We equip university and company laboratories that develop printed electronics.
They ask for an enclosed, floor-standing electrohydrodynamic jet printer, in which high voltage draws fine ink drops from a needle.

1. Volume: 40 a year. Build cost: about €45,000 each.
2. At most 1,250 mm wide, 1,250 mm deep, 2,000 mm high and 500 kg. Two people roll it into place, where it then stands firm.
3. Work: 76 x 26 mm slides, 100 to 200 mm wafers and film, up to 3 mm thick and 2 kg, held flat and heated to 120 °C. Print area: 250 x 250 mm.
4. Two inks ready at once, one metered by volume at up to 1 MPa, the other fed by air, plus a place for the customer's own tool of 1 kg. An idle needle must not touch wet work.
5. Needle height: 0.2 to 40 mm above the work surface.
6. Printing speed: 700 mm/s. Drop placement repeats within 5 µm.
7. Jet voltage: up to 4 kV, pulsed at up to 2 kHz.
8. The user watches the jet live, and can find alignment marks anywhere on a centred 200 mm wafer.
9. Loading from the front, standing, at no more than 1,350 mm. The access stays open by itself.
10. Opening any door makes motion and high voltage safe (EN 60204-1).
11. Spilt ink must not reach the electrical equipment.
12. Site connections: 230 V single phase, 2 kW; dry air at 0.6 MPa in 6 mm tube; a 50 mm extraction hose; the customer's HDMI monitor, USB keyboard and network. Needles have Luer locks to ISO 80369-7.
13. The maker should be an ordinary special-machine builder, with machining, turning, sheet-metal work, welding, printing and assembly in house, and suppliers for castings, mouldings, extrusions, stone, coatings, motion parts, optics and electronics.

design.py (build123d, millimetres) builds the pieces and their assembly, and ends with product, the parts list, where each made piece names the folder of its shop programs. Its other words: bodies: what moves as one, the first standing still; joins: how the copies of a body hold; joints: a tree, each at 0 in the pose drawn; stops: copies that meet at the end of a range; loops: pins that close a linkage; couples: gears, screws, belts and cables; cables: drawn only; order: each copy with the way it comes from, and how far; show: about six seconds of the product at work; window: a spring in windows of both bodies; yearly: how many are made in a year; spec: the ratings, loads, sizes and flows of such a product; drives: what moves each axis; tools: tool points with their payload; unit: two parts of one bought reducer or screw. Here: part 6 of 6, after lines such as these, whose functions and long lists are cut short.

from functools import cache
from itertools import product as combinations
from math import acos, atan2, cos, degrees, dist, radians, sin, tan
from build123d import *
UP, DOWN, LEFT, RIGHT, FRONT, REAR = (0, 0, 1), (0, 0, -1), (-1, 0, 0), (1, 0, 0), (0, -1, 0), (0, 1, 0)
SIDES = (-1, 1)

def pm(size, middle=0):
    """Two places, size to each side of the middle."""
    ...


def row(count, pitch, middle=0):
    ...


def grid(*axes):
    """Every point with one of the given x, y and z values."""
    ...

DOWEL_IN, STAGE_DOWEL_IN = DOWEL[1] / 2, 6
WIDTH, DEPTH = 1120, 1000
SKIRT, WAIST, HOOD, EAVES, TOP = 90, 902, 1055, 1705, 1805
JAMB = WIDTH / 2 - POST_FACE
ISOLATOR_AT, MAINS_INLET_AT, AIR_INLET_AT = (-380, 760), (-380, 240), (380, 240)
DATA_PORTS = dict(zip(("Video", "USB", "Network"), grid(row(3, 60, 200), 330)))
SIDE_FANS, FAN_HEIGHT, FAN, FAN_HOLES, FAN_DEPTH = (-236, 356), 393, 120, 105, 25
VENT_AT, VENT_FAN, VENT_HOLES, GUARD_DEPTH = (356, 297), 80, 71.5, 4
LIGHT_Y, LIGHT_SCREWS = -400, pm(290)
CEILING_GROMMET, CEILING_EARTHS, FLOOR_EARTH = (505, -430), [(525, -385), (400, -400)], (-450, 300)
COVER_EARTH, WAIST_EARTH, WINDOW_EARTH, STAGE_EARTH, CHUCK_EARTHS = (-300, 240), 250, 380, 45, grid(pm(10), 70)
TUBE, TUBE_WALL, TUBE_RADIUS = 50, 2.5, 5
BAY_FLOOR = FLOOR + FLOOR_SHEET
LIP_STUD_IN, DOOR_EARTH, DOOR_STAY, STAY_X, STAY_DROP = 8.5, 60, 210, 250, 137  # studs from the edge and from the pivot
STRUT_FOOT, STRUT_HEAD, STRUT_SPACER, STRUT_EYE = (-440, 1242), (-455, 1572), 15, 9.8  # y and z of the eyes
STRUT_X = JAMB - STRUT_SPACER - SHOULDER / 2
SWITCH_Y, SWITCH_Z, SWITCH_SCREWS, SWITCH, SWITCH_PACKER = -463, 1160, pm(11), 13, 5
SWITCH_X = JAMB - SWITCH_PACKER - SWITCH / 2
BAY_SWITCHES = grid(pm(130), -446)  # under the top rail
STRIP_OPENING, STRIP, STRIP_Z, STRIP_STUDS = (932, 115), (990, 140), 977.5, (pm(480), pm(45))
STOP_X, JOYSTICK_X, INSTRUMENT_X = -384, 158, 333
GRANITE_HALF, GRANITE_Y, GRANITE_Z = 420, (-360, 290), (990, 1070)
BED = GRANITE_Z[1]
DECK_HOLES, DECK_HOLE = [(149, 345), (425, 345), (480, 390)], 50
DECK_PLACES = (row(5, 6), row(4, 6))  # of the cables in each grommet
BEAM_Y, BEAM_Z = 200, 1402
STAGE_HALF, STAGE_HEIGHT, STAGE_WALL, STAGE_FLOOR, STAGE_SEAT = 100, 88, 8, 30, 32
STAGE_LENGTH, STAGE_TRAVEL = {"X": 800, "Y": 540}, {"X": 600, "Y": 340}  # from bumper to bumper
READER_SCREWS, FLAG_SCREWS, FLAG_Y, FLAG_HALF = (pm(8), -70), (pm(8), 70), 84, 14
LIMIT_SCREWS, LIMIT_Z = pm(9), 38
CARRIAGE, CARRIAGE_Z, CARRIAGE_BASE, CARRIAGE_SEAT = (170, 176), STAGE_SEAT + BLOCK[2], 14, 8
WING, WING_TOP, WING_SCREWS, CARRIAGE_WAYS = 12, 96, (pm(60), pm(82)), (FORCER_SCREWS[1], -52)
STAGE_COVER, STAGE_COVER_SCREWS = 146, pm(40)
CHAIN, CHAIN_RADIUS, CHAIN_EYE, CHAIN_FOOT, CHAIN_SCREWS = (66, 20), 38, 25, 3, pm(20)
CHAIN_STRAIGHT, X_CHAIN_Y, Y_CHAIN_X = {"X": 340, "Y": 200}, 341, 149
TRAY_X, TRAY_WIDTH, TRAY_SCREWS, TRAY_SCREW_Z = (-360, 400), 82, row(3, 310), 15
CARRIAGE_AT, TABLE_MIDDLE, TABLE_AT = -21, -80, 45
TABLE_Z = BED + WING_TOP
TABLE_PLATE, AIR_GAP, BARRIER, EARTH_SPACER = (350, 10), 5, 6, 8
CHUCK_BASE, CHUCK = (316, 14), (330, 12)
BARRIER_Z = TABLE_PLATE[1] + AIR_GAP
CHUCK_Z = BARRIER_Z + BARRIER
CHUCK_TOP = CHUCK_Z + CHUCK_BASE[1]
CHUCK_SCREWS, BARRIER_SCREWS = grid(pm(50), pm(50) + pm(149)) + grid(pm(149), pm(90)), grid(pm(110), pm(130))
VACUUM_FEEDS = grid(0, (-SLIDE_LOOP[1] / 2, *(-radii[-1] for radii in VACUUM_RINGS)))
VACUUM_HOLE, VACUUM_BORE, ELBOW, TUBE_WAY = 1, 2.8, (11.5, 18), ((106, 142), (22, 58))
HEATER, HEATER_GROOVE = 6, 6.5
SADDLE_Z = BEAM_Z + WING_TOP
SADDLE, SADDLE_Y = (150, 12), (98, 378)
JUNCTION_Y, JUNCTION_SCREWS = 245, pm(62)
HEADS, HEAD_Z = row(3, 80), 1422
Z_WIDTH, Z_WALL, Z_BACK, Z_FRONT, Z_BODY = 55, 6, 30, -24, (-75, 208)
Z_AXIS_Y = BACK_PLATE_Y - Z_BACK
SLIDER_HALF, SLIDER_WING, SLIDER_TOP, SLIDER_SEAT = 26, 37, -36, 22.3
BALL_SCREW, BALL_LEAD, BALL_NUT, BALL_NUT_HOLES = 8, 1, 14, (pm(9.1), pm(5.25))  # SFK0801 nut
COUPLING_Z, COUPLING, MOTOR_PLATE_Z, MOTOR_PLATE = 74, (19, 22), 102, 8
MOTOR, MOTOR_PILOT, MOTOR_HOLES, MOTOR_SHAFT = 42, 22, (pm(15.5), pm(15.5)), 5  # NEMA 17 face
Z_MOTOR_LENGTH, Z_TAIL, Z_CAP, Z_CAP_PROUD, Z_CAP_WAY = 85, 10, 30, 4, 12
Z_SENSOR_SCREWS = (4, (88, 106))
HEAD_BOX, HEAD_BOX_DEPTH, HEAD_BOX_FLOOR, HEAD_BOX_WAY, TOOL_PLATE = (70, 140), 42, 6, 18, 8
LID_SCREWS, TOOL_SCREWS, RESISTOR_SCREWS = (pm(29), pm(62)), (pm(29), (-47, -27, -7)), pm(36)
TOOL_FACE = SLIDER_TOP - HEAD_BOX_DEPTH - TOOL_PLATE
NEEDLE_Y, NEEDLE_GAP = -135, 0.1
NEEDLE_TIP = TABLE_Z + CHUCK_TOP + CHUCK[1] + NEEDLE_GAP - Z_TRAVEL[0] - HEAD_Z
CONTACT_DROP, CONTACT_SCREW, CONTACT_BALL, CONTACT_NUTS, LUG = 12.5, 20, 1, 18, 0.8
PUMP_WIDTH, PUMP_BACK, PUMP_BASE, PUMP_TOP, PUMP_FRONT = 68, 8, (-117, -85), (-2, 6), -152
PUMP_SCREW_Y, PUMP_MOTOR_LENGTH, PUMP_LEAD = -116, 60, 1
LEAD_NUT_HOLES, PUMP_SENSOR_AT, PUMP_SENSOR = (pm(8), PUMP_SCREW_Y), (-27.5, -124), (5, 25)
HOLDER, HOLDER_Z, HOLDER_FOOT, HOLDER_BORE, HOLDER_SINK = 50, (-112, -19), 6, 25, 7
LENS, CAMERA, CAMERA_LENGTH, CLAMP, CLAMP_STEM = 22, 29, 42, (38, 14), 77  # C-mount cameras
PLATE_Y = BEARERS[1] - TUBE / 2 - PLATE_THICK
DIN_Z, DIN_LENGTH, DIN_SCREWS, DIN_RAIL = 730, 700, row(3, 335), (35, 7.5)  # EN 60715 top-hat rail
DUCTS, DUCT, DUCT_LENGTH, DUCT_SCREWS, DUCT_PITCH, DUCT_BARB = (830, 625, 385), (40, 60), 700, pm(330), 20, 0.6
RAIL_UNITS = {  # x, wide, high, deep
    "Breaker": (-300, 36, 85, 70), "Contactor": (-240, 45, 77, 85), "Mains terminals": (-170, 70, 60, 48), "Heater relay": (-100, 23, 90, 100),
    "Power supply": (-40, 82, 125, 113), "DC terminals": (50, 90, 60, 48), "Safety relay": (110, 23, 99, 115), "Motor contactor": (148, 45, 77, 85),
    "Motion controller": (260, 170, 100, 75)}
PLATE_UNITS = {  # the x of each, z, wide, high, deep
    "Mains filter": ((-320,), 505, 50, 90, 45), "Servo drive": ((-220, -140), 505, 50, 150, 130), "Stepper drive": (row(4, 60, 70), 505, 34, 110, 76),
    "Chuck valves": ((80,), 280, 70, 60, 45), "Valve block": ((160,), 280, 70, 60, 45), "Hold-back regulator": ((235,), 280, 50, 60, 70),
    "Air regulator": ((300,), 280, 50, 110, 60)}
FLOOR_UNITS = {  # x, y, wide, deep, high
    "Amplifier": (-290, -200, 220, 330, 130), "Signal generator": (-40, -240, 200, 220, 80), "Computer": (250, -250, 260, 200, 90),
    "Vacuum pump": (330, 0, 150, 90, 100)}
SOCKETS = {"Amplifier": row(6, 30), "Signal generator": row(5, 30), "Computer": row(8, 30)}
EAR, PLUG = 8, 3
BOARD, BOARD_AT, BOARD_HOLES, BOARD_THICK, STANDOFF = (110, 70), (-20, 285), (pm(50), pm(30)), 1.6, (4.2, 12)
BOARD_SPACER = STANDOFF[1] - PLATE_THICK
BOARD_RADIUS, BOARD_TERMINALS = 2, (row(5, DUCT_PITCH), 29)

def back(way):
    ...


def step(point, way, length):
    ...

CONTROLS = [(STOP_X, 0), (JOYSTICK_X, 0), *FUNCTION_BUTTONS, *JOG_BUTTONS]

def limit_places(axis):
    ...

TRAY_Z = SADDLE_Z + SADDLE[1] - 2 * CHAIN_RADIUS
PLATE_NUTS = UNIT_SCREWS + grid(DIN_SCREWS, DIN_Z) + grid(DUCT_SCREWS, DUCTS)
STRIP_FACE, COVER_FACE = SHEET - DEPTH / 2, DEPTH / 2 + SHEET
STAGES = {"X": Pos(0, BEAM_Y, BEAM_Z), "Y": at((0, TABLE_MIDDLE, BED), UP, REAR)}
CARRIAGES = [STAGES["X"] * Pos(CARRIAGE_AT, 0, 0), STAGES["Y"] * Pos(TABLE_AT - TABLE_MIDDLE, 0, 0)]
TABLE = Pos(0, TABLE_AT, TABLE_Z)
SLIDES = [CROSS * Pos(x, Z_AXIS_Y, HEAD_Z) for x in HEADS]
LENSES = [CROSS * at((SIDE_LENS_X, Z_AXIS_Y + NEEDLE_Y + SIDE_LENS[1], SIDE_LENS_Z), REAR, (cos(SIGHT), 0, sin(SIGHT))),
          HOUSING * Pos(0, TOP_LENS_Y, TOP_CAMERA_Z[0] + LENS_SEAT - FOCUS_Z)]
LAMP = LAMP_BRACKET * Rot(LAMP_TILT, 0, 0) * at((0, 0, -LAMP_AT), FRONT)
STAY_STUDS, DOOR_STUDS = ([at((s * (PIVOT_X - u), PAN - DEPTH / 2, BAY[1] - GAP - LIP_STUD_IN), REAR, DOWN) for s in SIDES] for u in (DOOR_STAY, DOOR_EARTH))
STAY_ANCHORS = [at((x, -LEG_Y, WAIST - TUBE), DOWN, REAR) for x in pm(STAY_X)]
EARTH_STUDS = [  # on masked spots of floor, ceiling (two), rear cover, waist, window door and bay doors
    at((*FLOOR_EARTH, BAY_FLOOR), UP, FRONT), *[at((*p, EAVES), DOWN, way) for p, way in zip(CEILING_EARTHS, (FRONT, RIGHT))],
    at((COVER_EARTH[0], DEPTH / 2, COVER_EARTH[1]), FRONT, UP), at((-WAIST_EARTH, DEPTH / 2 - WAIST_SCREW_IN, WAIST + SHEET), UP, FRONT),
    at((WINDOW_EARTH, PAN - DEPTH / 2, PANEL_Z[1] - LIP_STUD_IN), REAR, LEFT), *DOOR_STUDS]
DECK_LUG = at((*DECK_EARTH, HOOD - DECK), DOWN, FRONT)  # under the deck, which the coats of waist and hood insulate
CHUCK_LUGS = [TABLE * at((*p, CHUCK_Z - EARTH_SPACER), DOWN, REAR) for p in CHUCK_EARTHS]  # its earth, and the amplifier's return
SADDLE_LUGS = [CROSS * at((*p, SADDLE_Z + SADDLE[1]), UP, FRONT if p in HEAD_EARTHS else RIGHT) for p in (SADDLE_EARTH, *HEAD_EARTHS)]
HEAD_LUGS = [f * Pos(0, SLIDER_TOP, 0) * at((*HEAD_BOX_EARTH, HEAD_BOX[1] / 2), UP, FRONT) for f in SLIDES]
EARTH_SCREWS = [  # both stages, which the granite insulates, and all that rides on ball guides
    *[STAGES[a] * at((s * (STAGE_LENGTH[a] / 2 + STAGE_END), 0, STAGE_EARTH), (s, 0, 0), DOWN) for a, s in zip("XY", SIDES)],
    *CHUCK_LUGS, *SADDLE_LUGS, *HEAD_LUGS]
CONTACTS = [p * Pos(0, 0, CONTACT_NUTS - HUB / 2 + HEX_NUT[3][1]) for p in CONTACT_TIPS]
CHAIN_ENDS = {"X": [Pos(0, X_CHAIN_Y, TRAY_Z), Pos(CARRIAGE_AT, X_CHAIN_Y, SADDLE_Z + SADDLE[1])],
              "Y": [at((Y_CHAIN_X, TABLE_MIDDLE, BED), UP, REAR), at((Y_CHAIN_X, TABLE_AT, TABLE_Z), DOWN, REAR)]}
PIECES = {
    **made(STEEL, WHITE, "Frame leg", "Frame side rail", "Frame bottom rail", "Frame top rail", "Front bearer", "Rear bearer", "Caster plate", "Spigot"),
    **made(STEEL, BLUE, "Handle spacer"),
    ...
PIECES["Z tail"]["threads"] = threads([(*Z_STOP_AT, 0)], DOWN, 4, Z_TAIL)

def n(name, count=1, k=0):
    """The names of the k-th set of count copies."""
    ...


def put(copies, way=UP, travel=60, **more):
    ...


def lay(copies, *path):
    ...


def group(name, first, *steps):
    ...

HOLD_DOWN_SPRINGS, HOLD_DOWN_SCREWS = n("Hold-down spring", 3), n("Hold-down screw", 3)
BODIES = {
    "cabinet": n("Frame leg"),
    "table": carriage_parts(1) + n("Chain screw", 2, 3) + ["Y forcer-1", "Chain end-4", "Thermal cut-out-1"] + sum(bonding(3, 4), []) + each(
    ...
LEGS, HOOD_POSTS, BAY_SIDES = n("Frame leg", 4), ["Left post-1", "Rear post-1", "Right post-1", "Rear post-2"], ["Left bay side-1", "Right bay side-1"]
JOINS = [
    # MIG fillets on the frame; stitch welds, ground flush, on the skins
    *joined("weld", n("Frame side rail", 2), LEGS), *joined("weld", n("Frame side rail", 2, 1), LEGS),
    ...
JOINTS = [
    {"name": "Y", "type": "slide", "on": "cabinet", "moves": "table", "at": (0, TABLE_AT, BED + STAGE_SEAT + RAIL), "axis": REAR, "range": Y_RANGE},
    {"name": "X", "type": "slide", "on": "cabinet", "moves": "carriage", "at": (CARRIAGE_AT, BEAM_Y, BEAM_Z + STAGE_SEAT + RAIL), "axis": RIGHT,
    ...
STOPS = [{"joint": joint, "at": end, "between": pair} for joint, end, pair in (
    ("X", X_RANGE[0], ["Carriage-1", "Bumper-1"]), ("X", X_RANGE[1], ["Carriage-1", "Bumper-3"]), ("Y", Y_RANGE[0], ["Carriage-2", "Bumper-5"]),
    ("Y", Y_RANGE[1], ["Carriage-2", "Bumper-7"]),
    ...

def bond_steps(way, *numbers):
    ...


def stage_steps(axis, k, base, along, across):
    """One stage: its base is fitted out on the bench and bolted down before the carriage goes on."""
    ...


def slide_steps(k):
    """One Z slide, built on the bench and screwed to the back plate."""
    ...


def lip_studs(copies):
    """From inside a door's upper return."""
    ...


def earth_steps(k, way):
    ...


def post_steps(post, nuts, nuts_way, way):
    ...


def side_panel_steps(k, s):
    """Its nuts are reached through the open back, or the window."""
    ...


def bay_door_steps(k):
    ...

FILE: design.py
ORDER = [
    # Base weldment
    {"put": n("Frame leg")}, put("Frame side rail-1", REAR), put("Frame side rail-3", REAR), put("Frame leg-2", REAR),
    put(n("Frame bottom rail", 2) + n("Frame top rail", 2) + ["Front bearer-1", "Rear bearer-1"], RIGHT),
    group("floor", "Floor-1", put(n("Floor nut", 8) + n("Plate nut", 2) + n("Earth stud"), DOWN)), put("@floor", RIGHT, 1100),
    group("right frame", "Frame leg-3", put(["Frame side rail-2", "Frame side rail-4"], REAR), put("Frame leg-4", REAR)), put("@right frame", RIGHT),
    put(n("Caster plate", 4), DOWN),
    *[s for k, (side, way) in enumerate(zip(BAY_SIDES, (LEFT, RIGHT)))
      for s in (group(f"bay side {k + 1}", side, put(n("Cover nut", 3, k), FRONT)), put(f"@bay side {k + 1}", way, 150))],
    group("sill", "Bay sill-1", put(["Pivot nut-1", "Pivot nut-3"], DOWN, 20)), group("lintel", "Bay lintel-1", put(["Pivot nut-2", "Pivot nut-4"], UP, 20)),
    put("@sill", FRONT), put("@lintel", FRONT), put(["Bay sill-2", "Bay lintel-2"], REAR),
    # After coating
    put(n("Frame nut", 12)), put(n("Frame nut", 2, 6), FRONT), put(n("Small frame nut", 10), DOWN), *earth_steps(1, UP),
    put(n("Caster", 4) + n("Caster wheel", 4) + n("Caster dial", 4) + n("Caster foot", 4), DOWN),
    put(n("Caster washer", 16), DOWN, 10), put(n("Caster screw", 16), DOWN, 110),
    # Equipment
    put(n("Fan filter", 2), LEFT), *[lay(copies, (150, 0, 0), (0, -950, 0)) for copies in (n("Bay fan", 2), n("Bay guard", 2), n("Fan screw", 8))],
    put(n("Door catch", 2) + n("Door switch", 3)[1:], DOWN), put(n("Catch screw", 4) + n("Switch screw", 6)[2:], DOWN),
    group("equipment", "Equipment plate-1", put(n("Equipment nut", len(PLATE_NUTS)) + n("Board spacer", 4), REAR),
          put(n("Mounting rail") + n("Duct", 3) + [f"{name}-{k + 1}" for name, unit in PLATE_UNITS.items() for k in range(len(unit[0]))], FRONT),
          put(n("Equipment screw", len(PLATE_NUTS)), FRONT, 150), put("Output board-1", FRONT), put(n("Board screw", 4), FRONT),
          *[put(f"{name}-1", RIGHT, 750) for name in RAIL_UNITS], put(n("Duct lid", 3), FRONT)),
    lay("@equipment", (0, -30, 5), (0, 0, 800)), put(n("Plate screw", 2), UP, 40), put(n("Bearer screw", 2), FRONT),
    *[lay(f"{name}-1", (0, 0, 150), (0, -700, 0)) for name in FLOOR_UNITS], put(n("Floor screw", 8), UP, 150),
    group("rear cover", "Rear cover-1", put(["Earth stud-4", "Isolator-1", "Mains inlet-1", "Air inlet-1", *[f"{name} port-1" for name in DATA_PORTS]], REAR), *earth_steps(4, FRONT),
          put(["Isolator nut-1", "Mains inlet nut-1", "Air inlet nut-1", *n("Port nut", 3)], FRONT)),
    put("@rear cover", REAR), put(n("Cover screw", 6), REAR), *bay_door_steps(0), *bay_door_steps(1),
    # Waist
    group("waist", "Waist front-1", put(n("Strip stud", 4), REAR), put(["Hood nut-1", "Hood nut-3"], DOWN, 30),
          *[s for side, inserts in (("side-1", n("Hood nut", 2, 2)), ("side-2", n("Hood nut", 2, 3)), ("rear-1", ["Hood nut-2", "Hood nut-4", "Earth stud-5"]))
            for s in (group(f"waist {side}", f"Waist {side}", put(inserts, DOWN, 30)), put(f"@waist {side}", REAR, 100))], *earth_steps(5, UP),
          group("controls", "Control strip-1", put(["Stop button-1", "Joystick-1", "Instrument-1", *n("Button", 9)], FRONT, 90),
                put(n("Button nut", 11) + n("Instrument clamp"), REAR, 90)),
          put("@controls", REAR, 200), put(n("Strip nut", 4), REAR)),
    put("@waist"), put(n("Waist screw", 6), UP, 30),
    # Granite, stages and bridge
    put(n("Levelling mount", 3), UP, 200), put(n("Mount screw", 6), UP, 200), put("Granite-1", UP, 200),
    *[lay(screws, (0, 0, -170), (0, 145 * s, 0), (0, 0, 500)) for s, screws in zip(SIDES, (n("Granite screw"), n("Granite screw", 3)[1:]))],
    group("deck", "Deck-1", put(n("Deck grommet", 3) + n("Deck earth screw")),
          put(f"Earth lug-{len(EARTH_STUDS + EARTH_SCREWS) + 1}", DOWN), put(f"Earth nut-{len(EARTH_STUDS) + 1}", DOWN)),
    put("@deck"), put("Deck seal-1"), put(n("Stage dowel", 4)),
    *stage_steps("Y", 1, "Y base-1", REAR, LEFT),
    *[s for k in (0, 1) for s in (group(f"post {k + 1}", n("Bridge post", 1, k), put(f"Stage dowel-{5 + k}"), put(n("Bridge foot", 1, k), DOWN),
                                        put(n("Post screw", 4, k), DOWN)),
                                  put(f"@post {k + 1}"))],
    put(n("Foot screw", 8)), put(n("Bridge cap", 2)), put(n("Post screw", 8, 1)),
    put("Chain end-3"), put(n("Chain screw", 2, 2)), group("table", "Table plate-1", put(n("Vee seat", 3)), put("Chain end-4", DOWN), put(n("Chain screw", 2, 3), DOWN)),
    put("@table"), put(n("Table screw", 4)),
    put(n("Skirt spacer", 4)), put("Table skirt-1"), put(n("Skirt screw", 4)),
    group("chuck", "Chuck base-1", put(n("Chuck seal", 3)), put("Chuck-1"),
          put(n("Chuck screw", len(CHUCK_SCREWS)) + n("Leveller", 3) + n("Heater", 2) + ["Temperature sensor-1", "Thermal cut-out-1"], DOWN),
          group("barrier", "Heat barrier-1", put(n("Heater insert", 4))), put("@barrier", DOWN),
          put(n("Barrier screw", 4) + n("Heater screw", 4) + n("Earth spacer", 2) + n("Vacuum fitting", 3), DOWN),
          *bond_steps(DOWN, 3, 4), put("Earth clip-1"), put("Clip screw-1")),
    put("@chuck"), put(HOLD_DOWN_SPRINGS), put(HOLD_DOWN_SCREWS),
    *stage_steps("X", 0, "X beam-1", RIGHT, REAR),
    group("tray", "Chain tray-1", put(n("Tray nut", 2), DOWN)), put("@tray", REAR), put(n("Tray screw", 3), REAR), put("Chain end-1"), put(n("Chain screw", 2)),
    # Head group
    group("head group", "Saddle-1", put(n("Gusset", 2) + n("Junction box")), put(n("Gusset screw", 4), DOWN), put(n("Junction screw", 2)),
          *bond_steps(UP, 5, 6, 7, 8), put(n("Saddle dowel", 2), FRONT), put("Back plate-1", FRONT), put(n("Back plate screw", 6), FRONT),
          *[s for k in range(3) for s in slide_steps(k)],
          *[s for k in range(3) for s in (group(f"head box {k + 1}", n("Head box", 1, k), put(n("Tool dowel", 2, k), FRONT)), put(f"@head box {k + 1}", FRONT))],
          put(n("Cable bush", 4)[::2], DOWN), put(n("Cable bush", 4)[1::2]),
          *bond_steps(UP, 9, 10, 11), put(n("Head box screw", 12) + n("Series resistor", 2), FRONT),
          put(n("Resistor screw", 4), FRONT), put(n("Tool plate", 3), FRONT),
          put(n("Tool plate screw", 12), FRONT),
          group("camera bar", "Camera bar-1", put(["Side camera arm-1", "Top camera arm-1"], FRONT), put(n("Arm screw", 4), REAR),
                put(["Camera wing-1", "Camera plate-1"], FRONT), put(n("Arm screw", 4, 1), FRONT),
                put("Focus stage-1", FRONT), put(n("Focus screw", 4), REAR), put("Camera housing-1", FRONT), put(n("Housing screw", 2), FRONT),
                put("Top lens-1", UP, 200), put("Camera-2", UP, 100), put("Lens screw-1", FRONT),
                put("Aiming stage-1", REAR), put(n("Aiming screw", 2), FRONT), put("Lens clamp-1", REAR), put(n("Clamp screw", 2), REAR),
                put("Side lens-1", FRONT, 100), put("Pinch screw-1", LEFT), put("Camera-1", REAR),
                put("Lamp bracket-1", REAR), put(n("Lock washer", 2), REAR), put(n("Lamp screw", 2), REAR), put("Spot lamp-1", tuple(LAMP.z_axis.direction)),
                *[put(copy, back(LAMP.z_axis.direction)) for copy in ("Lock washer-3", "Lamp screw-3")]),
          put("@camera bar", DOWN, 150) | {"path": [(0, 30, 0), (0, 0, -200)]}, put(n("Bar screw", 2), REAR)),
    lay("@head group", (0, 0, DOWEL_IN + 2), (0, -450, 0)), put(n("Saddle screw", 4)),
    put("Chain end-2"), put(n("Chain screw", 2, 1)),
    group("pump", "Pump top-1", put(["Pump motor-1", "Lead screw-1", "Lead nut-1"], UP, 120), put(n("Motor screw", 4, 3), DOWN), put("Pusher-1", DOWN),
          put(n("Lead nut screw", 2) + n("Sensor target"), UP, 20), put("Pump sensor-1"), put("Sensor nut-1"), put(n("Pump rod", 2), DOWN, 120),
          group("syringe", ["Syringe-1", "Plunger-1"], put("Short needle-1", DOWN)),
          group("pump base", "Pump base-1", put("Nozzle seat-1", DOWN), put(n("Seat screw", 2), DOWN), lay("@syringe", (0, 0, 8), (0, -60, 0)),
                put("Syringe screw-1", LEFT), *[put(part, RIGHT) for part in ("Contact screw-1", "Contact nut-1", "Contact lug-1", "Contact nut-2")]),
          put("@pump base", DOWN), put("Pump back-1", REAR), put(n("Pump frame screw", 6), REAR), put("Thumb screw-1", FRONT)),
    put("@pump", FRONT), put(n("Pump screw", 4), FRONT, 80),
    group("air head", "Holder-1", put("Holder foot-1", REAR), put(n("Holder screw", 2), REAR), put("Sleeve-1", DOWN, 110), put(n("Sleeve screw", 2), DOWN),
          group("barrel", "Ink barrel-1", put("Air adapter-1"), put("Long needle-1", DOWN)), put("@barrel", UP, 180), put("Barrel screw-1", RIGHT),
          *[put(part, REAR) for part in ("Contact screw-2", "Contact nut-3", "Contact lug-2", "Contact nut-4")]),
    put("@air head", FRONT), put(n("Holder foot screw", 4), FRONT, 90),
    # Hood, roof and doors
    group("hood", "Hood sill-1", *post_steps("Left post-1", ["Pivot nut-5", *n("Strut nut", 2)], LEFT, LEFT),
          *post_steps("Right post-1", ["Pivot nut-6", *n("Strut nut", 2, 1), *n("Post nut", 2, 2)], RIGHT, RIGHT), put(n("Hood side sill", 2), REAR),
          *post_steps("Rear post-1", n("Post nut", 2), FRONT, REAR), *post_steps("Rear post-2", n("Post nut", 2, 1), FRONT, REAR),
          put("Hood sill-2", REAR), group("ceiling", "Ceiling-1", put(["Earth stud-2", "Earth stud-3", *n("Light nut", 2)])), put("@ceiling"),
          *earth_steps(2, DOWN), *earth_steps(3, DOWN), put(["Exhaust fan-1", "Grommet-1"]), put(["Exhaust guard-1", "Chamber light-1"], DOWN),
          put(n("Exhaust screw", 4) + n("Light screw", 2), DOWN),
          group("roof", "Roof-1", put(n("Roof nut", 6), UP, 30), put("Roof end-1", LEFT), put("Roof end-2", RIGHT), put("Spigot-1", REAR)), put("@roof"),
          put(n("Roof screw", 6), DOWN),
          put("Door seal-1", FRONT), put("Strut foot-1", RIGHT), put(n("Strut foot screw", 2), RIGHT), put(["Strut foot-2", *n("Switch spacer", 2)], LEFT),
          put(["Door switch-1", *n("Strut foot screw", 2, 1)], LEFT), put(n("Switch screw", 2), LEFT)),
    put("@hood", UP, 700),
    *[lay([f"Hood screw-{k}" for k in screws], (0, 0, 100), step((0, 0, 0), way, 100)) for screws,
      way in (((1, 3), FRONT), ((2, 4), REAR), ((5, 6), LEFT), ((7, 8), RIGHT))],
    group("window", "Window door-1", lip_studs("Earth stud-6"), put(n("Lug stud", 3), LEFT), put(n("Lug stud", 3, 1), RIGHT),
          group("door rail", "Door rail-1", put(n("Handle spacer", 2), FRONT)), lay("@door rail", (0, 0, 13), (0, 60, 0)), put(n("Pane stud", 10), REAR),
          *earth_steps(6, REAR), put("Pane-1", REAR), put(n("Long pane strip", 2) + n("Short pane strip", 2), REAR),
          put(n("Pane nut", 10) + n("Door magnet"), REAR),
          *[lay(copies, (-20 * s, 0, 0), (0, 60, 0)) for k, s in enumerate(SIDES) for copies in (n("Strut lug", 1, k), n("Lug nut", 3, k))],
          put("Pivot bush-5", LEFT), put("Pivot bush-6", RIGHT), put(n("Handle post", 2), FRONT),
          group("handle", "Handle-1", put("Door strap-1", LEFT, 300)), put("@handle", FRONT), put(n("Handle screw", 2), REAR, 100),
          put("Handle cap-1", LEFT), put("Handle cap-2", RIGHT)),
    put("@window", FRONT, 100),
    *[lay(copies, (-30 * s, 0, 0), (0, 0, -20), (0, 170, 0), (200 * s, 0, 0)) for k, s in enumerate(SIDES, 1) for copies in (
        [f"Pivot screw-{k + 4}"], [f"Gas spring rod-{k}", f"Gas spring tube-{k}"], [f"Strut screw-{k}", f"Strut screw-{k + 2}"])],
    *[move for k, s in enumerate(SIDES) for move in side_panel_steps(k, s)],
    group("rear panel", "Rear panel-1", put(n("Panel stiffener", 2) + ["Grommet-2"], FRONT)), put("@rear panel", REAR), put(n("Panel screw", 4), REAR),
]


# Cables and tubes. A way is a list of corners, each (body, point), from a terminal to a wiring duct or to a riser beside the ducts

RISER, BEND, LOOP = 410, 3.5, 12  # x of the risers; bend radius in diameters, and that of the free loops above the beam
CHAIN_LANES, CHAIN_LAYERS, Y_HOLE, X_HOLE, HOOD_HOLE = row(12, 4.4), pm(2.3), *DECK_HOLES


def of(body, *points, frame=Location()):
    return [(body, (frame * Pos(p)).position) for p in points]


def fixed(*points, frame=Location()):
    return of("cabinet", *points, frame=frame)


def cable(d, finish, corners):
    """Each corner is rounded."""
    def heading(a, b):
        return (b[1] - a[1]).normalized()
    corners = [c for c, last in zip(corners, [None, *corners]) if not last or (c[1] - last[1]).length > 0.5]
    through = [(*corners[0][:2], heading(*corners[:2]))]
    for k, (a, b, c) in enumerate(zip(corners, corners[1:], corners[2:])):
        come, go = heading(a, b), heading(b, c)
        room = [(p[1] - b[1]).length * share for p, share in ((a, 0.95 if k == 0 else 0.49), (c, 0.95 if k == len(corners) - 3 else 0.49))]
        radius = d * (LOOP if b[0] != "cabinet" and b[1].Z > SADDLE_Z + SADDLE[1] + CHAIN[1] else BEND)
        reach = min(radius * tan(radians(come.get_angle(go) / 2)), *room)
        through += [b] if len(b) > 2 else [(b[0], b[1], go)] if reach < 1 else [(b[0], b[1] - come * reach, come), (b[0], b[1] + go * reach, go)]
    through.append((*corners[-1][:2], heading(*corners[-2:])))
    return {"d": d, "finish": finish, "through": [[body, [round(c, 1) for c in p], [round(c, 3) for c in way]] for body, p, way in through]}


def reverse(corners):
    return [(*c[:2], -c[2]) if len(c) > 2 else c for c in corners[::-1]]


def wire(k, d, finish, *ends):
    """The k-th cable of the ducts, in a lane of its own between two ways."""
    y, lane = PLATE_Y - 14 - 6 * (k % 4), 5 * (k // 4 % 5 - 2)
    first, last = (way(y, lane) for way in ends)
    a, b = first[-1][1], last[-1][1]
    if (a - b).length < 45:  # straight across the duct
        first, last = (way[:-1] + fixed(way[-1][1] + (way[-2][1] - way[-1][1]).normalized() * 12) for way in (first, last))
    x = next((p.X for p in (a, b) if abs(p.X) > DUCT_LENGTH / 2), (RISER + lane) * (1 if a.X + b.X > 0 else -1))
    return cable(d, finish, first + (fixed((x, y, a.Z), (x, y, b.Z)) if abs(a.Z - b.Z) > 1 else []) + reverse(last))


def unit(name, side, slot=0, copy=0):
    """From the upper (1) or lower (-1) terminals of a unit on the equipment plate, through a slot of the duct beside it."""
    if name in RAIL_UNITS:
        x, z, reach = RAIL_UNITS[name][0], DIN_Z, RAIL_UNITS[name][2] / 2
    else:
        xs, z, _, high, _ = PLATE_UNITS[name]
        x, reach = xs[copy], high / 2 + PLUG
    x, duct = DUCT_PITCH * (int(x / DUCT_PITCH) + slot), min((h for h in DUCTS if (h - z) * side > 0), key=lambda h: abs(h - z))
    return lambda y, lane: fixed((x, y, z + side * reach), (x, y, duct + lane))


def board(k):
    """From the k-th terminal block along the output board's upper edge."""
    x, z = BOARD_AT[0] + BOARD_TERMINALS[0][k], BOARD_AT[1] + BOARD_TERMINALS[1]
    face = PLATE_Y - BOARD_SPACER - BOARD_THICK
    return lambda y, lane: fixed((x, face - 1.5, z), (x, face - 5, z + 10), (x, y, z + 32), (x, y, DUCTS[2] + lane))


def socket(name, k):
    """From the k-th socket of a unit on the floor."""
    x, middle, wide, deep, high = FLOOR_UNITS[name]
    if name == "Vacuum pump":
        start = [(x + wide / 2 - 25, middle + 20 * (k - 1), BAY_FLOOR + high)]
    else:
        start = [(x + SOCKETS[name][k], middle + deep / 2 + out, BAY_FLOOR + high / 2) for out in (10, 45)]
    slot = max(-340, min(340, DUCT_PITCH * round(start[-1][0] / DUCT_PITCH)))
    level = DUCTS[2] - (42 if slot > 260 else 58)
    return lambda y, lane: fixed(*start, (*start[-1][:2], level), (slot, y, level), (slot, y, DUCTS[2] + lane))


def to_riser(corners):
    """Across the bay from the last corner."""
    x, far, z = corners[-1][1]
    side, slant = 1 if x > 0 else -1, 80 if abs(abs(x) - RISER) < 55 else 0
    return lambda y, lane: corners + fixed((side * (RISER + lane), far - slant * (1 if far > y else -1), z), (side * (RISER + lane), y, z))


def from_cover(x, z, depth):
    return to_riser(fixed((x, COVER_FACE - depth, z), (x, DEPTH / 2 - 100, z)))


def down_to_riser(corners):
    """Down through the frame from the last corner, which lies above it."""
    x, far, _ = corners[-1][1]
    return lambda y, lane: to_riser(corners + fixed((x, far, DUCTS[0] + lane)))(y, lane)


def from_strip(x, z, depth=42):
    return down_to_riser(fixed((x, STRIP_FACE + depth, STRIP_Z + z), (x, 105 - DEPTH / 2, STRIP_Z + z)))


def through_deck(corners, hole, k):
    """From above the deck through the k-th place of a grommet."""
    x, y = hole[0] + DECK_PLACES[0][k // 4], hole[1] + DECK_PLACES[1][k % 4]
    last = corners[-1][1]
    return down_to_riser(corners + fixed((x, y, last.Z if dist((x, y), (last.X, last.Y)) > 15 else HOOD + 50), (x, y, WAIST)))


def chain(axis, across, out=0):
    """From the moving end of a cable chain round its loop to the fixed end; out: from the middle of its links, away from the loop's centre."""
    (still, moving), body = CHAIN_ENDS[axis], "carriage" if axis == "X" else "table"
    along = Vector(RIGHT if axis == "X" else REAR)
    low, high = ((end * Pos(0, 0, CHAIN[1] / 2 + s * out)).position + Vector(UP).cross(along) * across for s, end in zip(SIDES, (still, moving)))
    offset = (high - low).dot(along)
    loop = (offset - CHAIN_STRAIGHT[axis]) / 2 - CHAIN_EYE
    return [(body, high - along * CHAIN_EYE, -along), (body, high + along * (loop - offset), -along), ("cabinet", low + along * loop, along),
            ("cabinet", low - along * CHAIN_EYE, along)]


def from_carriage(corners, k):
    """On over the saddle into the k-th lane of the X chain, which has two layers."""
    across, out = CHAIN_LANES[k % len(CHAIN_LANES)], CHAIN_LAYERS[k // len(CHAIN_LANES)]
    y, z, turn = X_CHAIN_Y + across, SADDLE_Z + SADDLE[1] + CHAIN[1] / 2 + out, CARRIAGE_AT + 60 + across
    lead = [] if corners[-1][1].Y > BEAM_Y + STAGE_HALF else of("carriage", (turn, 285, z + 55), (turn, y, z))
    return through_deck(corners + lead + chain("X", across, out) + fixed((TRAY_X[1] - 10, y, TRAY_Z + CHAIN[1] / 2 - out)), X_HOLE, k)


def from_table(corners, k):
    """On from behind the table into the k-th lane of the Y chain."""
    x, last = Y_CHAIN_X + CHAIN_LANES[k], corners[-1][1]
    lead = of("table", (x, last.Y, last.Z), (x, last.Y, TABLE_Z - CHAIN[1] / 2)) if last.Z > TABLE_Z else of("table", (x, last.Y, TABLE_Z - CHAIN[1] / 2))
    return through_deck(corners + lead + chain("Y", -CHAIN_LANES[k]) + fixed((x, GRANITE_Y[1], BED + CHAIN[1] / 2)), Y_HOLE, k)

def from_stage(axis, reader, k):
    """From the forcer or read head up through the carriage, and out between its wings."""
    side, u, under, over = 1 if axis == "X" else -1, 10 if reader else 0, CARRIAGE_Z + CARRIAGE_BASE + 2.5, STAGE_HEIGHT + 4
    v = CARRIAGE_WAYS[reader]
    start = [(0, READER_SCREWS[1] + 5, CARRIAGE_Z - 9), (0, v, CARRIAGE_Z - 9)] if reader else [(0, v, CARRIAGE_Z)]
    points = [*start, (0, v, under), (-u, side * STAGE_COVER / 2, under), (-u, side * 91, over), (20 - u, side * (107 + u / 2), over)]
    if axis == "Y":
        return from_table(of("table", *points, (70 + u, -107 - u / 2, over), frame=CARRIAGES[1]), k)
    lane = X_CHAIN_Y - BEAM_Y + CHAIN_LANES[k]
    return from_carriage(of("carriage", *points, (100, lane, over), (100, lane, WING_TOP + SADDLE[1] + CHAIN[1] / 2 + CHAIN_LAYERS[0]), frame=CARRIAGES[0]), k)


def from_limit(axis, end):
    """Out through the stage's end and along the deck."""
    side = SIDES[end]
    corners = fixed((limit_places(axis)[end] + 13 * side, FLAG_Y, LIMIT_Z), (side * (STAGE_LENGTH[axis] / 2 + 35), FLAG_Y, LIMIT_Z), frame=STAGES[axis])
    x, y, z = corners[-1][1]
    rear = GRANITE_Y[1] + 20 + 5 * end
    lead = [(x, y, HOOD + 22), (x, rear, HOOD + 22)] if axis == "X" else [(x - 40, y, BED + 7), (x - 40 - 5 * end, rear + 10, BED + 7)]
    return through_deck(corners + fixed(*lead), Y_HOLE, (12 if axis == "X" else 16) + end)


def from_hood(k, *points):
    return through_deck(fixed(*points), HOOD_HOLE, k)


def in_post(k):
    """Down the k-th place inside the right front post."""
    return grid(JAMB + 50 - 12 * k, -450, (EAVES - 70, HOOD + 28 - 8 * k))


def from_chuck(x):
    return of("table", (x, CHUCK_BASE[0] / 2, CHUCK_Z + HEATER / 2), (x, 184, CHUCK_Z + HEATER / 2), frame=TABLE)


def from_feed(k):
    """From the elbow of the k-th vacuum zone under the heat barrier, and down through the table plate."""
    (_, y), (high, reach), gap = VACUUM_FEEDS[k], ELBOW, BARRIER_Z - AIR_GAP / 2
    turn, x, way = reach + 18 + 5 * k, Y_CHAIN_X + CHAIN_LANES[k], row(3, -6, sum(TUBE_WAY[1]) / 2)[k]
    return from_table(of("table", (reach, y, CHUCK_Z - high), (turn, y, CHUCK_Z - high), (turn, way, gap), (x, way, gap), (x, way, -18), (x, 0, -CHAIN[1] / 2),
                         frame=TABLE), k)


def over_slides(k, x, body, *points):
    """From a terminal on the k-th slide over the back plate at x."""
    top = Z_BODY[1] + Z_CAP_WAY
    return of(body, *points, frame=SLIDES[k]) + of("carriage", *grid(x, (0, Z_BACK, 70), top), frame=SLIDES[k])


def round_slides(side, z, body, *points):
    """From a terminal in front of the slides in a loop round the edge of the back plate."""
    x = CARRIAGE_AT + side * 150
    return of(body, *points) + of("carriage", (x, 30, z + 20), (x, 130, z), (CARRIAGE_AT + side * 75, 200, SADDLE_Z + 90))


def to_junction(corners, port):
    x, y = grid(row(5, 20, CARRIAGE_AT), pm(12, JUNCTION_Y))[port]
    return corners + of("carriage", (x, y, SADDLE_Z + 85), (x, y, SADDLE_Z + SADDLE[1] + 40))


def on_head(k, *points):
    return [p for _, p in of("", *points, frame=SLIDES[k])]


def camera_lead(k):
    return [p for _, p in of("", (0, 0, CAMERA_LENGTH + 8), (0, 0, CAMERA_LENGTH + 30), frame=LENSES[k])]


def lug(place, m=4, lead=16):
    """The first two corners of the wire that leaves a ring lug."""
    return [(place * Pos(4.5 * m + x, 0, 0.6 * m)).position for x in (0, lead)]


MAINS, EARTH, LOW, SIGNAL, HIGH, AIR = "black rubber", "#9fc020 plastic", "#24408e plastic", "#5a5a58 plastic", "#3a3a3c plastic", "#b8b4a8 plastic"
BOX_WAY, RESISTOR_END = SLIDER_TOP - HEAD_BOX_WAY, RESISTOR_SCREWS[1] - 6
HIGH_VOLTAGE = [
    over_slides(0, 40, "head 1", (0, BOX_WAY, RESISTOR_END), (0, BOX_WAY, 130), (30, BOX_WAY, 200)),
    round_slides(1, 1600, "head 2", *on_head(1, (0, BOX_WAY, RESISTOR_END), (0, BOX_WAY, 95), (60, -75, 170), (115, -55, 205)))]
CHUCK_WIRES = [from_table(of("table", *lug(place, lead=10)) + of("table", *grid(x, (125, 190), BARRIER_Z - AIR_GAP / 2), frame=TABLE), lane)
               for place, (x, _), lane in zip(CHUCK_LUGS, CHUCK_EARTHS, (9, 7))]
DRIVES = [("Servo drive", c) for c in range(2)] + [("Stepper drive", c) for c in range(4)]

# Supply rails
#   230 V 16 A: inlet > isolator > breaker C10 > filter > mains terminals > 24 V supply, signal generator and contactor
#   230 V 10 A, switched by the contactor: both servo drives (3 A, 9 A peak), the amplifier (1 A) and the heater relay (2.2 A)
#   24 V 20 A from the power supply, fused in the DC terminals: safety relay, controller, computer, instrument, fans, output board, and the logic
#   of all six drives, so that they keep their positions through any stop
#   24 V 9 A, switched by the motor contactor: the power stages of the four stepper drives (2.2 A) and the Z brakes, which close without it
#   0 to 5 kV 10 mA from the amplifier, through a 2 MOhm resistor (2.5 mA into an arc) to each needle's contact; it returns from a lug on the chuck
#   5 V from each drive for its own read head or encoder, and from the computer for the cameras
# Drivers and inputs
#   X and Y forcers and read heads: servo drives 1 and 2, through the X and Y chains; their limit sensors: the controller
#   Z motors, brakes and read heads: stepper drives 1 to 3, and the pump motor and its encoder: stepper drive 4, through the X chain
#   The four home sensors and the spot lamp, all 24 V: the junction box, whose seven-core trunk runs through the X chain to the controller
#   Stop button, window switch and both bay door switches: the safety relay. Any of them at once opens the motor contactor, the amplifier's interlock
#   and the ink valve's input on the output board, so that it vents, and has the servo drives brake (0.05 s from 700 mm/s); their torque is off 0.1 s later.
#   The stop button and the bay doors then drop the 230 V contactor too. With only the window open, chuck heat, light and vacuum stay on for loading
#   Buttons and joystick: the controller; Pt100: the instrument, which switches the heater relay; the cut-out is in series with both heaters
#   Monitor, keyboard and network plug into the rear cover. The computer sets the waveform, and through the controller the ink pressure, the hold-back
#   and the chuck's zones: nothing in the bay is set by hand
#   Earth: from the inlet to the terminals, and from there a wire each to floor, rear cover, waist, deck, hood, doors, both stages, the chuck and the saddle,
#   and from the saddle to each head box
#   Fans: the DC terminals; ink valves, vacuum pump and chamber light: the output board
WIRING = [
    (3, EARTH, from_cover(MAINS_INLET_AT[0] - 5, MAINS_INLET_AT[1], 12), unit("Mains terminals", -1, -2)),
    (2.5, EARTH, to_riser(fixed(*lug(EARTH_STUDS[0], lead=22), (-470, 240, 260))), unit("Mains terminals", -1, -1)),
    (5, MAINS, from_cover(ISOLATOR_AT[0] - 4, ISOLATOR_AT[1], 42), unit("Breaker", 1)), (5, MAINS, unit("Breaker", -1), unit("Mains filter", 1)),
    (6, MAINS, unit("Mains filter", -1), unit("Mains terminals", -1)),
    *[(6, MAINS, unit("Mains terminals", 1, slot), end) for slot,
      end in ((-2, unit("Contactor", 1, -1)), (-1, unit("Power supply", 1)), (0, socket("Signal generator", 0)))],
    *[(6, MAINS, unit("Contactor", -1, slot), end) for slot,
      end in ((0, unit("Servo drive", 1)), (0, unit("Servo drive", 1, copy=1)), (-1, socket("Amplifier", 0)), (1, unit("Heater relay", -1)))],
    (4, MAINS, from_table(from_chuck(25), 4), unit("Heater relay", 1)),
    *[(3, MAINS, from_table(from_chuck(x), k), unit("Mains terminals", 1, 1)) for x, k in ((-75, 5), (75, 6))],
    (4, SIGNAL, from_table(from_chuck(-25), 3), from_strip(INSTRUMENT_X, 20, 65)), (4, SIGNAL, from_strip(INSTRUMENT_X + 20, 0, 65), unit("Heater relay", 1)),
    (2.5, EARTH, CHUCK_WIRES[1], socket("Amplifier", 4)),
    *[(2.5, EARTH, way, unit("Mains terminals", side, slot)) for way, side, slot in (
        (from_hood(0, *lug(EARTH_STUDS[1]), *in_post(0)), 1, 1), (to_riser(fixed(*lug(EARTH_STUDS[3]), (COVER_EARTH[0], 420, 300))), -1, 1),
        (down_to_riser(fixed(*lug(EARTH_STUDS[4], lead=26))), 1, 0),
        *[(to_riser(of(f"{side} door", *lug(place, lead=90)) + fixed((place.position.X, -380, 735))), 1, -1) for side,
          place in zip(("left", "right"), DOOR_STUDS)],
        (through_deck(fixed(*lug(EARTH_SCREWS[0]), *grid(-440, (BEAM_Y, GRANITE_Y[1] + 40), HOOD + 30)), Y_HOLE, 14), 1, -2),
        (through_deck(fixed(*lug(EARTH_SCREWS[1], lead=12), (0, GRANITE_Y[1] + 15, BED + 8)), Y_HOLE, 15), 1, -2),
        (CHUCK_WIRES[0], 1, 0), (from_carriage(of("carriage", *lug(SADDLE_LUGS[0])), 16), 1, 1))],
    (5, LOW, unit("Power supply", -1), unit("DC terminals", -1, -1)),
    *[(4, LOW, unit("DC terminals", -1, k % 3), end) for k,
      end in enumerate((unit("Safety relay", -1), unit("Motion controller", -1, -3), socket("Computer", 0),
                        *[unit(name, 1, copy=c) for name, c in DRIVES]))],
    (5, LOW, unit("DC terminals", 1, 2), unit("Motor contactor", 1)), *[(4, LOW, unit("Motor contactor", -1, c % 2), unit("Stepper drive", 1, copy=c)) for c in range(4)],
    *[(4, LOW, end, unit("DC terminals", 1, k - 1)) for k, end in enumerate((
        from_strip(INSTRUMENT_X - 20, -20, 65),
        from_hood(4, (VENT_AT[0] + VENT_FAN / 2, VENT_AT[1], EAVES + 20), (CEILING_GROMMET[0], VENT_AT[1], EAVES + 20),
                  *grid(*CEILING_GROMMET, (EAVES + 20, EAVES - 20)), *in_post(1)),
        *[to_riser(fixed(*grid(FAN_DEPTH / 2 - WIDTH / 2, y, (FAN_HEIGHT + FAN / 2, FAN_HEIGHT + FAN)), (-480, y, FAN_HEIGHT + FAN))) for y in SIDE_FANS]))],
    *[(4, SIGNAL, end, unit("Safety relay", 1)) for end in (
        from_strip(STOP_X, 0), from_hood(6, *[(SWITCH_X, y, SWITCH_Z - 8) for y in (SWITCH_Y + 13, -400)], (480, -400, HOOD + 12)), unit("Contactor", 1, 1),
        unit("Motion controller", 1, -3), unit("Motor contactor", 1, 1),
        *[to_riser(fixed(*grid(x, (y + 13, y + 45), WAIST - TUBE - SWITCH / 2), (x, y + 80, DUCTS[0] - 30))) for x, y in BAY_SWITCHES])],
    *[(4, SIGNAL, unit("Safety relay", -1), end) for end in (unit("Servo drive", 1), unit("Servo drive", 1, copy=1), socket("Amplifier", 5))],
    (4, LOW, unit("DC terminals", -1, -1), board(0)), (4, SIGNAL, unit("Safety relay", -1), board(1)), (4, SIGNAL, unit("Motion controller", -1, -2), board(1)),
    (4, LOW, board(2), unit("Valve block", 1, -1)), (4, LOW, board(3), socket("Vacuum pump", 0)),
    (4, LOW, from_hood(9, *[(x, y, EAVES - 7) for x, y in ((260, LIGHT_Y + 15), (260, -365), (493, -365))], *in_post(2)), board(4)),
    *[(4, SIGNAL, from_strip(x, z), unit("Motion controller", 1, k % 7 - 2)) for k, (x, z) in enumerate(CONTROLS[1:])],
    *[(4, SIGNAL, from_limit(axis, end), unit("Motion controller", 1, 3 + end)) for axis in "XY" for end in (0, 1)],
    *[(4, SIGNAL, unit("Motion controller", -1, k - 1), unit(name, 1, copy=c)) for k, (name, c) in enumerate(DRIVES)],
    *[(4, SIGNAL, unit("Motion controller", -1, 2 + k), unit(name, 1)) for k, name in enumerate(("Chuck valves", "Hold-back regulator", "Air regulator"))],
    *[(5, SIGNAL, from_cover(*port, 12), socket("Computer", 5 + k)) for k, port in enumerate(DATA_PORTS.values())],
    (4, SIGNAL, socket("Computer", 2), socket("Signal generator", 2)),
    (4, SIGNAL, unit("Motion controller", -1, 4), socket("Computer", 1)), (4, SIGNAL, unit("Motion controller", -1, 3), socket("Signal generator", 3)),
    (4, MAINS, socket("Signal generator", 4), socket("Amplifier", 1)),
    *[(4, SIGNAL if reader else "#d86a1e plastic", from_stage(axis, reader, 8 + 3 * reader if axis == "Y" else reader), unit("Servo drive", -1, copy=c))
      for c, axis in enumerate("XY") for reader in (0, 1)],
    *[(4, MAINS, from_carriage(over_slides(k, 0, "carriage", (0, 0, MOTOR_PLATE_Z + MOTOR_PLATE + Z_MOTOR_LENGTH)), 2 + k), unit("Stepper drive", -1, copy=k))
      for k in range(3)],
    *[(4, SIGNAL, from_carriage(over_slides(k, 35, f"head {k + 1}", (33, -15, 11), (33, -15, 90), (38, -28, 170)), 12 + k), unit("Stepper drive", -1, copy=k))
      for k in range(3)],
    *[(4, finish, from_carriage(round_slides(-1, 1580 + z, "head 1", *on_head(0, *grid((-MOTOR / 2, -50), PUMP_SCREW_Y, z), (-75, -50, z + 60))), lane),
       unit("Stepper drive", -1, copy=3)) for finish, z, lane in (("#1e6a58 plastic", 30, 5), (SIGNAL, 55, 15))],
    (4, SIGNAL, from_carriage(reverse(to_junction([], 9)), 6), unit("Motion controller", 1, 2)),
    (4, MAINS, from_carriage(round_slides(-1, 1560, "carriage", *camera_lead(0), (-215, 75, 1420)), 7), socket("Computer", 3)),
    (4, SIGNAL, from_carriage(round_slides(1, 1520, "carriage", *camera_lead(1), (186, -40, 1500)), 8), socket("Computer", 4)),
    *[(4, HIGH, from_carriage(way, 10 + k), socket("Amplifier", 2 + k)) for k, way in enumerate(HIGH_VOLTAGE)],
    # Air at 0.6 MPa: inlet > filter and regulator > valve block > ink barrel, and filter > hold-back regulator > valve block; vacuum: pump > valves > zones
    (6, AIR, from_cover(*AIR_INLET_AT, 2), unit("Air regulator", 1)), (4, AIR, unit("Air regulator", 1), unit("Hold-back regulator", 1, 1)),
    (4, AIR, unit("Hold-back regulator", 1), unit("Valve block", 1, 1)), (6, AIR, socket("Vacuum pump", 2), unit("Chuck valves", 1, 1)),
    (4, AIR, from_carriage(round_slides(1, 1615, "head 2", *on_head(1, (0, NEEDLE_Y, HOLDER_Z[1] + 16), (0, NEEDLE_Y, 70), (25, -115, 160), (95, -75, 222))),
                           9), unit("Valve block", 1)),
    *[(4, AIR, from_feed(k), unit("Chuck valves", 1, k - 1)) for k in range(3)],
    # The deck's earth wire
    (2.5, EARTH, down_to_riser(fixed(*lug(DECK_LUG, lead=26))), unit("Mains terminals", 1, -1)),
]
REGULATOR_X, VALVE_X, AIR_UNITS_Z = PLATE_UNITS["Air regulator"][0][0], PLATE_UNITS["Valve block"][0][0], PLATE_UNITS["Valve block"][1]
CABLES = [wire(k, *entry) for k, entry in enumerate(WIRING)] + [
    cable(6, MAINS, fixed(*[(ISOLATOR_AT[0] + 5, y, z) for y,
                            z in ((COVER_FACE - 12, MAINS_INLET_AT[1]), (420, MAINS_INLET_AT[1]), (420, ISOLATOR_AT[1]), (COVER_FACE - 42, ISOLATOR_AT[1]))])),
    cable(6, AIR, fixed(*[(x, PLATE_Y - 23, AIR_UNITS_Z - z) for x, z in ((REGULATOR_X, 55 + PLUG), (REGULATOR_X, 90), (VALVE_X, 90), (VALVE_X, 30 + PLUG))])),
    *[cable(2.5, MAINS, from_chuck(25) + reverse(from_chuck(x))) for x in pm(75)],
    cable(2.5, EARTH, fixed(*lug(EARTH_STUDS[2]), (440, -440, EAVES - 85), (270, -440, EAVES - 85)) + of("window", *lug(EARTH_STUDS[5], lead=90)[::-1])),
    *[cable(2, "stainless steel", of(f"{side} door", *lug(stud_, lead=STAY_DROP - 28)) + fixed(end - Vector(0, 0, STAY_DROP), end, start))
      for side, stud_, (start, end) in zip(("left", "right"), STAY_STUDS, map(lug, STAY_ANCHORS))],
    *[cable(4, SIGNAL, to_junction(over_slides(k, -36, "carriage", (-29.5, 4, Z_SENSOR_SCREWS[1][1] + 18), (-29.5, 4, 145), (-36, -20, 190)), 2 * k + 2))
      for k in range(3)],
    cable(3, SIGNAL, to_junction(round_slides(-1, 1590, "head 1", *on_head(0, *grid(*PUMP_SENSOR_AT, (PUMP_TOP[0] + PUMP_SENSOR[1], 70)), (-70, -70, 125))), 1)),
    # The heads' earth wires, in black sleeves
    *[cable(2.5, MAINS, of(f"head {k + 1}", *lug(box, lead=12), (box * Pos(30, 0, 45)).position) + over_slides(k, -31, "carriage", (-31, -40, 215))
            + of("carriage", (saddle * Pos(43, 0, 130)).position, *lug(saddle, lead=25)[::-1])) for k, (box, saddle) in enumerate(zip(HEAD_LUGS, SADDLE_LUGS[1:]))],
    cable(4, MAINS, to_junction(round_slides(-1, 1530, "carriage", *[(LAMP * Pos(x, 0, 12)).position for x in (-9, -70)], (-185, 60, 1400)), 0)),
    *[cable(3, HIGH, of(f"head {k + 1}", *on_head(k, (0, BOX_WAY, -RESISTOR_END), (0, BOX_WAY, z)), *lug(CONTACTS[k], 3, lead)[::-1]))
      for k, (z, lead) in enumerate(((-135, 30), (HOLDER_Z[0] - CONTACT_DROP, 22)))],
    *[cable(8, "black plastic", chain(axis, across)) for axis in "XY" for across in pm(CHAIN[0] / 2 - 2)],
]

product = {
    "name": "Enclosed electrohydrodynamic jet printer",
    "yearly": 40,
    "pieces": PIECES,
    "bodies": BODIES,
    "joins": JOINS,
    "joints": JOINTS,
    "stops": STOPS,
    "loops": [{"between": [f"{side} tube", "window"], "at": (s * STRUT_X, *STRUT_HEAD), "axis": RIGHT} for s, side in zip(SIDES, ("left", "right"))],
    "couples": [{"follows": f"Z{k} screw", "drive": f"Z{k}", "ratio": -360 / BALL_LEAD, "between": [f"Ball screw-{k}", f"Ball nut-{k}"], "unit": True}
                for k in (1, 2, 3)]
    + [{"follows": "pump screw", "drive": "plunger", "ratio": -360 / PUMP_LEAD, "between": ["Lead screw-1", "Lead nut-1"], "unit": True}],
    # The steppers could stall at 2.5 kN on their 1 mm leads; their closed-loop drives limit the current to the peaks given here. The pump's stops
    # at its rated push, 1.2 MPa in the syringe and 15 N on the locked needle; its peak only breaks a dried piston loose, upward
    "drives": [
        *[{"joint": axis, "by": [f"{axis} magnet track-1", f"{axis} forcer-1"], "rated": 90, "peak": 300, "speed": 700} for axis in "XY"],
        *[{"joint": f"Z{k}", "by": [f"Z motor-{k}", f"Z rotor-{k}"], "rated": 250, "peak": 500, "speed": 15, "brake": True} for k in (1, 2, 3)],
        {"joint": "plunger", "by": ["Pump motor-1", "Lead screw-1"], "rated": 100, "peak": 200, "speed": 2}],
    "tools": [{"on": needle, "at": (CARRIAGE_AT + x, Z_AXIS_Y + NEEDLE_Y, HEAD_Z + NEEDLE_TIP), "payload_kg": 0.05} for needle,
              x in zip(("Short needle-1", "Long needle-1"), HEADS)]
    + [{"on": "Tool plate-3", "at": (CARRIAGE_AT + HEADS[2], Z_AXIS_Y + TOOL_FACE, HEAD_Z), "payload_kg": 1},
       {"on": "Chuck-1", "at": (0, TABLE_AT, TABLE_Z + CHUCK_TOP + CHUCK[1]), "payload_kg": 2}],
    "cables": CABLES,
    "order": ORDER,
    "show": [
        {"move": {"Y": -270}, "seconds": 0.7},
        {"move": {"window": 122}, "seconds": 0.9},
        {"move": {"window": 0}, "seconds": 0.8},
        {"move": {"Y": -120, "X": -255, "plunger": 30}, "seconds": 0.7},
        {"move": {"X": 0, "Z1": -27}, "seconds": 0.6},
        {"move": {"X": 180, "plunger": 24}, "seconds": 0.6},
        {"move": {"Y": -200, "plunger": 20}, "seconds": 0.4},
        {"move": {"X": 0, "plunger": 14}, "seconds": 0.6},
        {"move": {"Z1": 22, "Z2": -27, "Z3": -20}, "seconds": 0.5},
        {"move": {"X": 110, "Y": -60}, "seconds": 0.6},
        {"move": {"X": 0, "Y": 0, "Z1": 0, "Z2": 0, "Z3": 0, "plunger": 0}, "seconds": 0.7}],
    "spec": {
        "grams": 375000,
        "size": [None, None, TOP], "volts": 230, "watts": 2000,
        "hot": {"Heater-1": 135, "Heater-2": 135, "Heater relay-1": 60},  # the sheaths at a chuck of 120 C, and the relay's heat sink
        # The chuck's three passages, from under its grooves to the elbows; they work at 0.8 bar absolute
        "flows": [{"of": "air", "bar": 0.8, "bore": VACUUM_HOLE, "in": (x, TABLE_AT + y, TABLE_Z + CHUCK_TOP + CHUCK[1] / 2),
                   "out": (x + ELBOW[1] / 2, TABLE_AT + y, TABLE_Z + CHUCK_Z - ELBOW[0])} for x, y in VACUUM_FEEDS]},
}
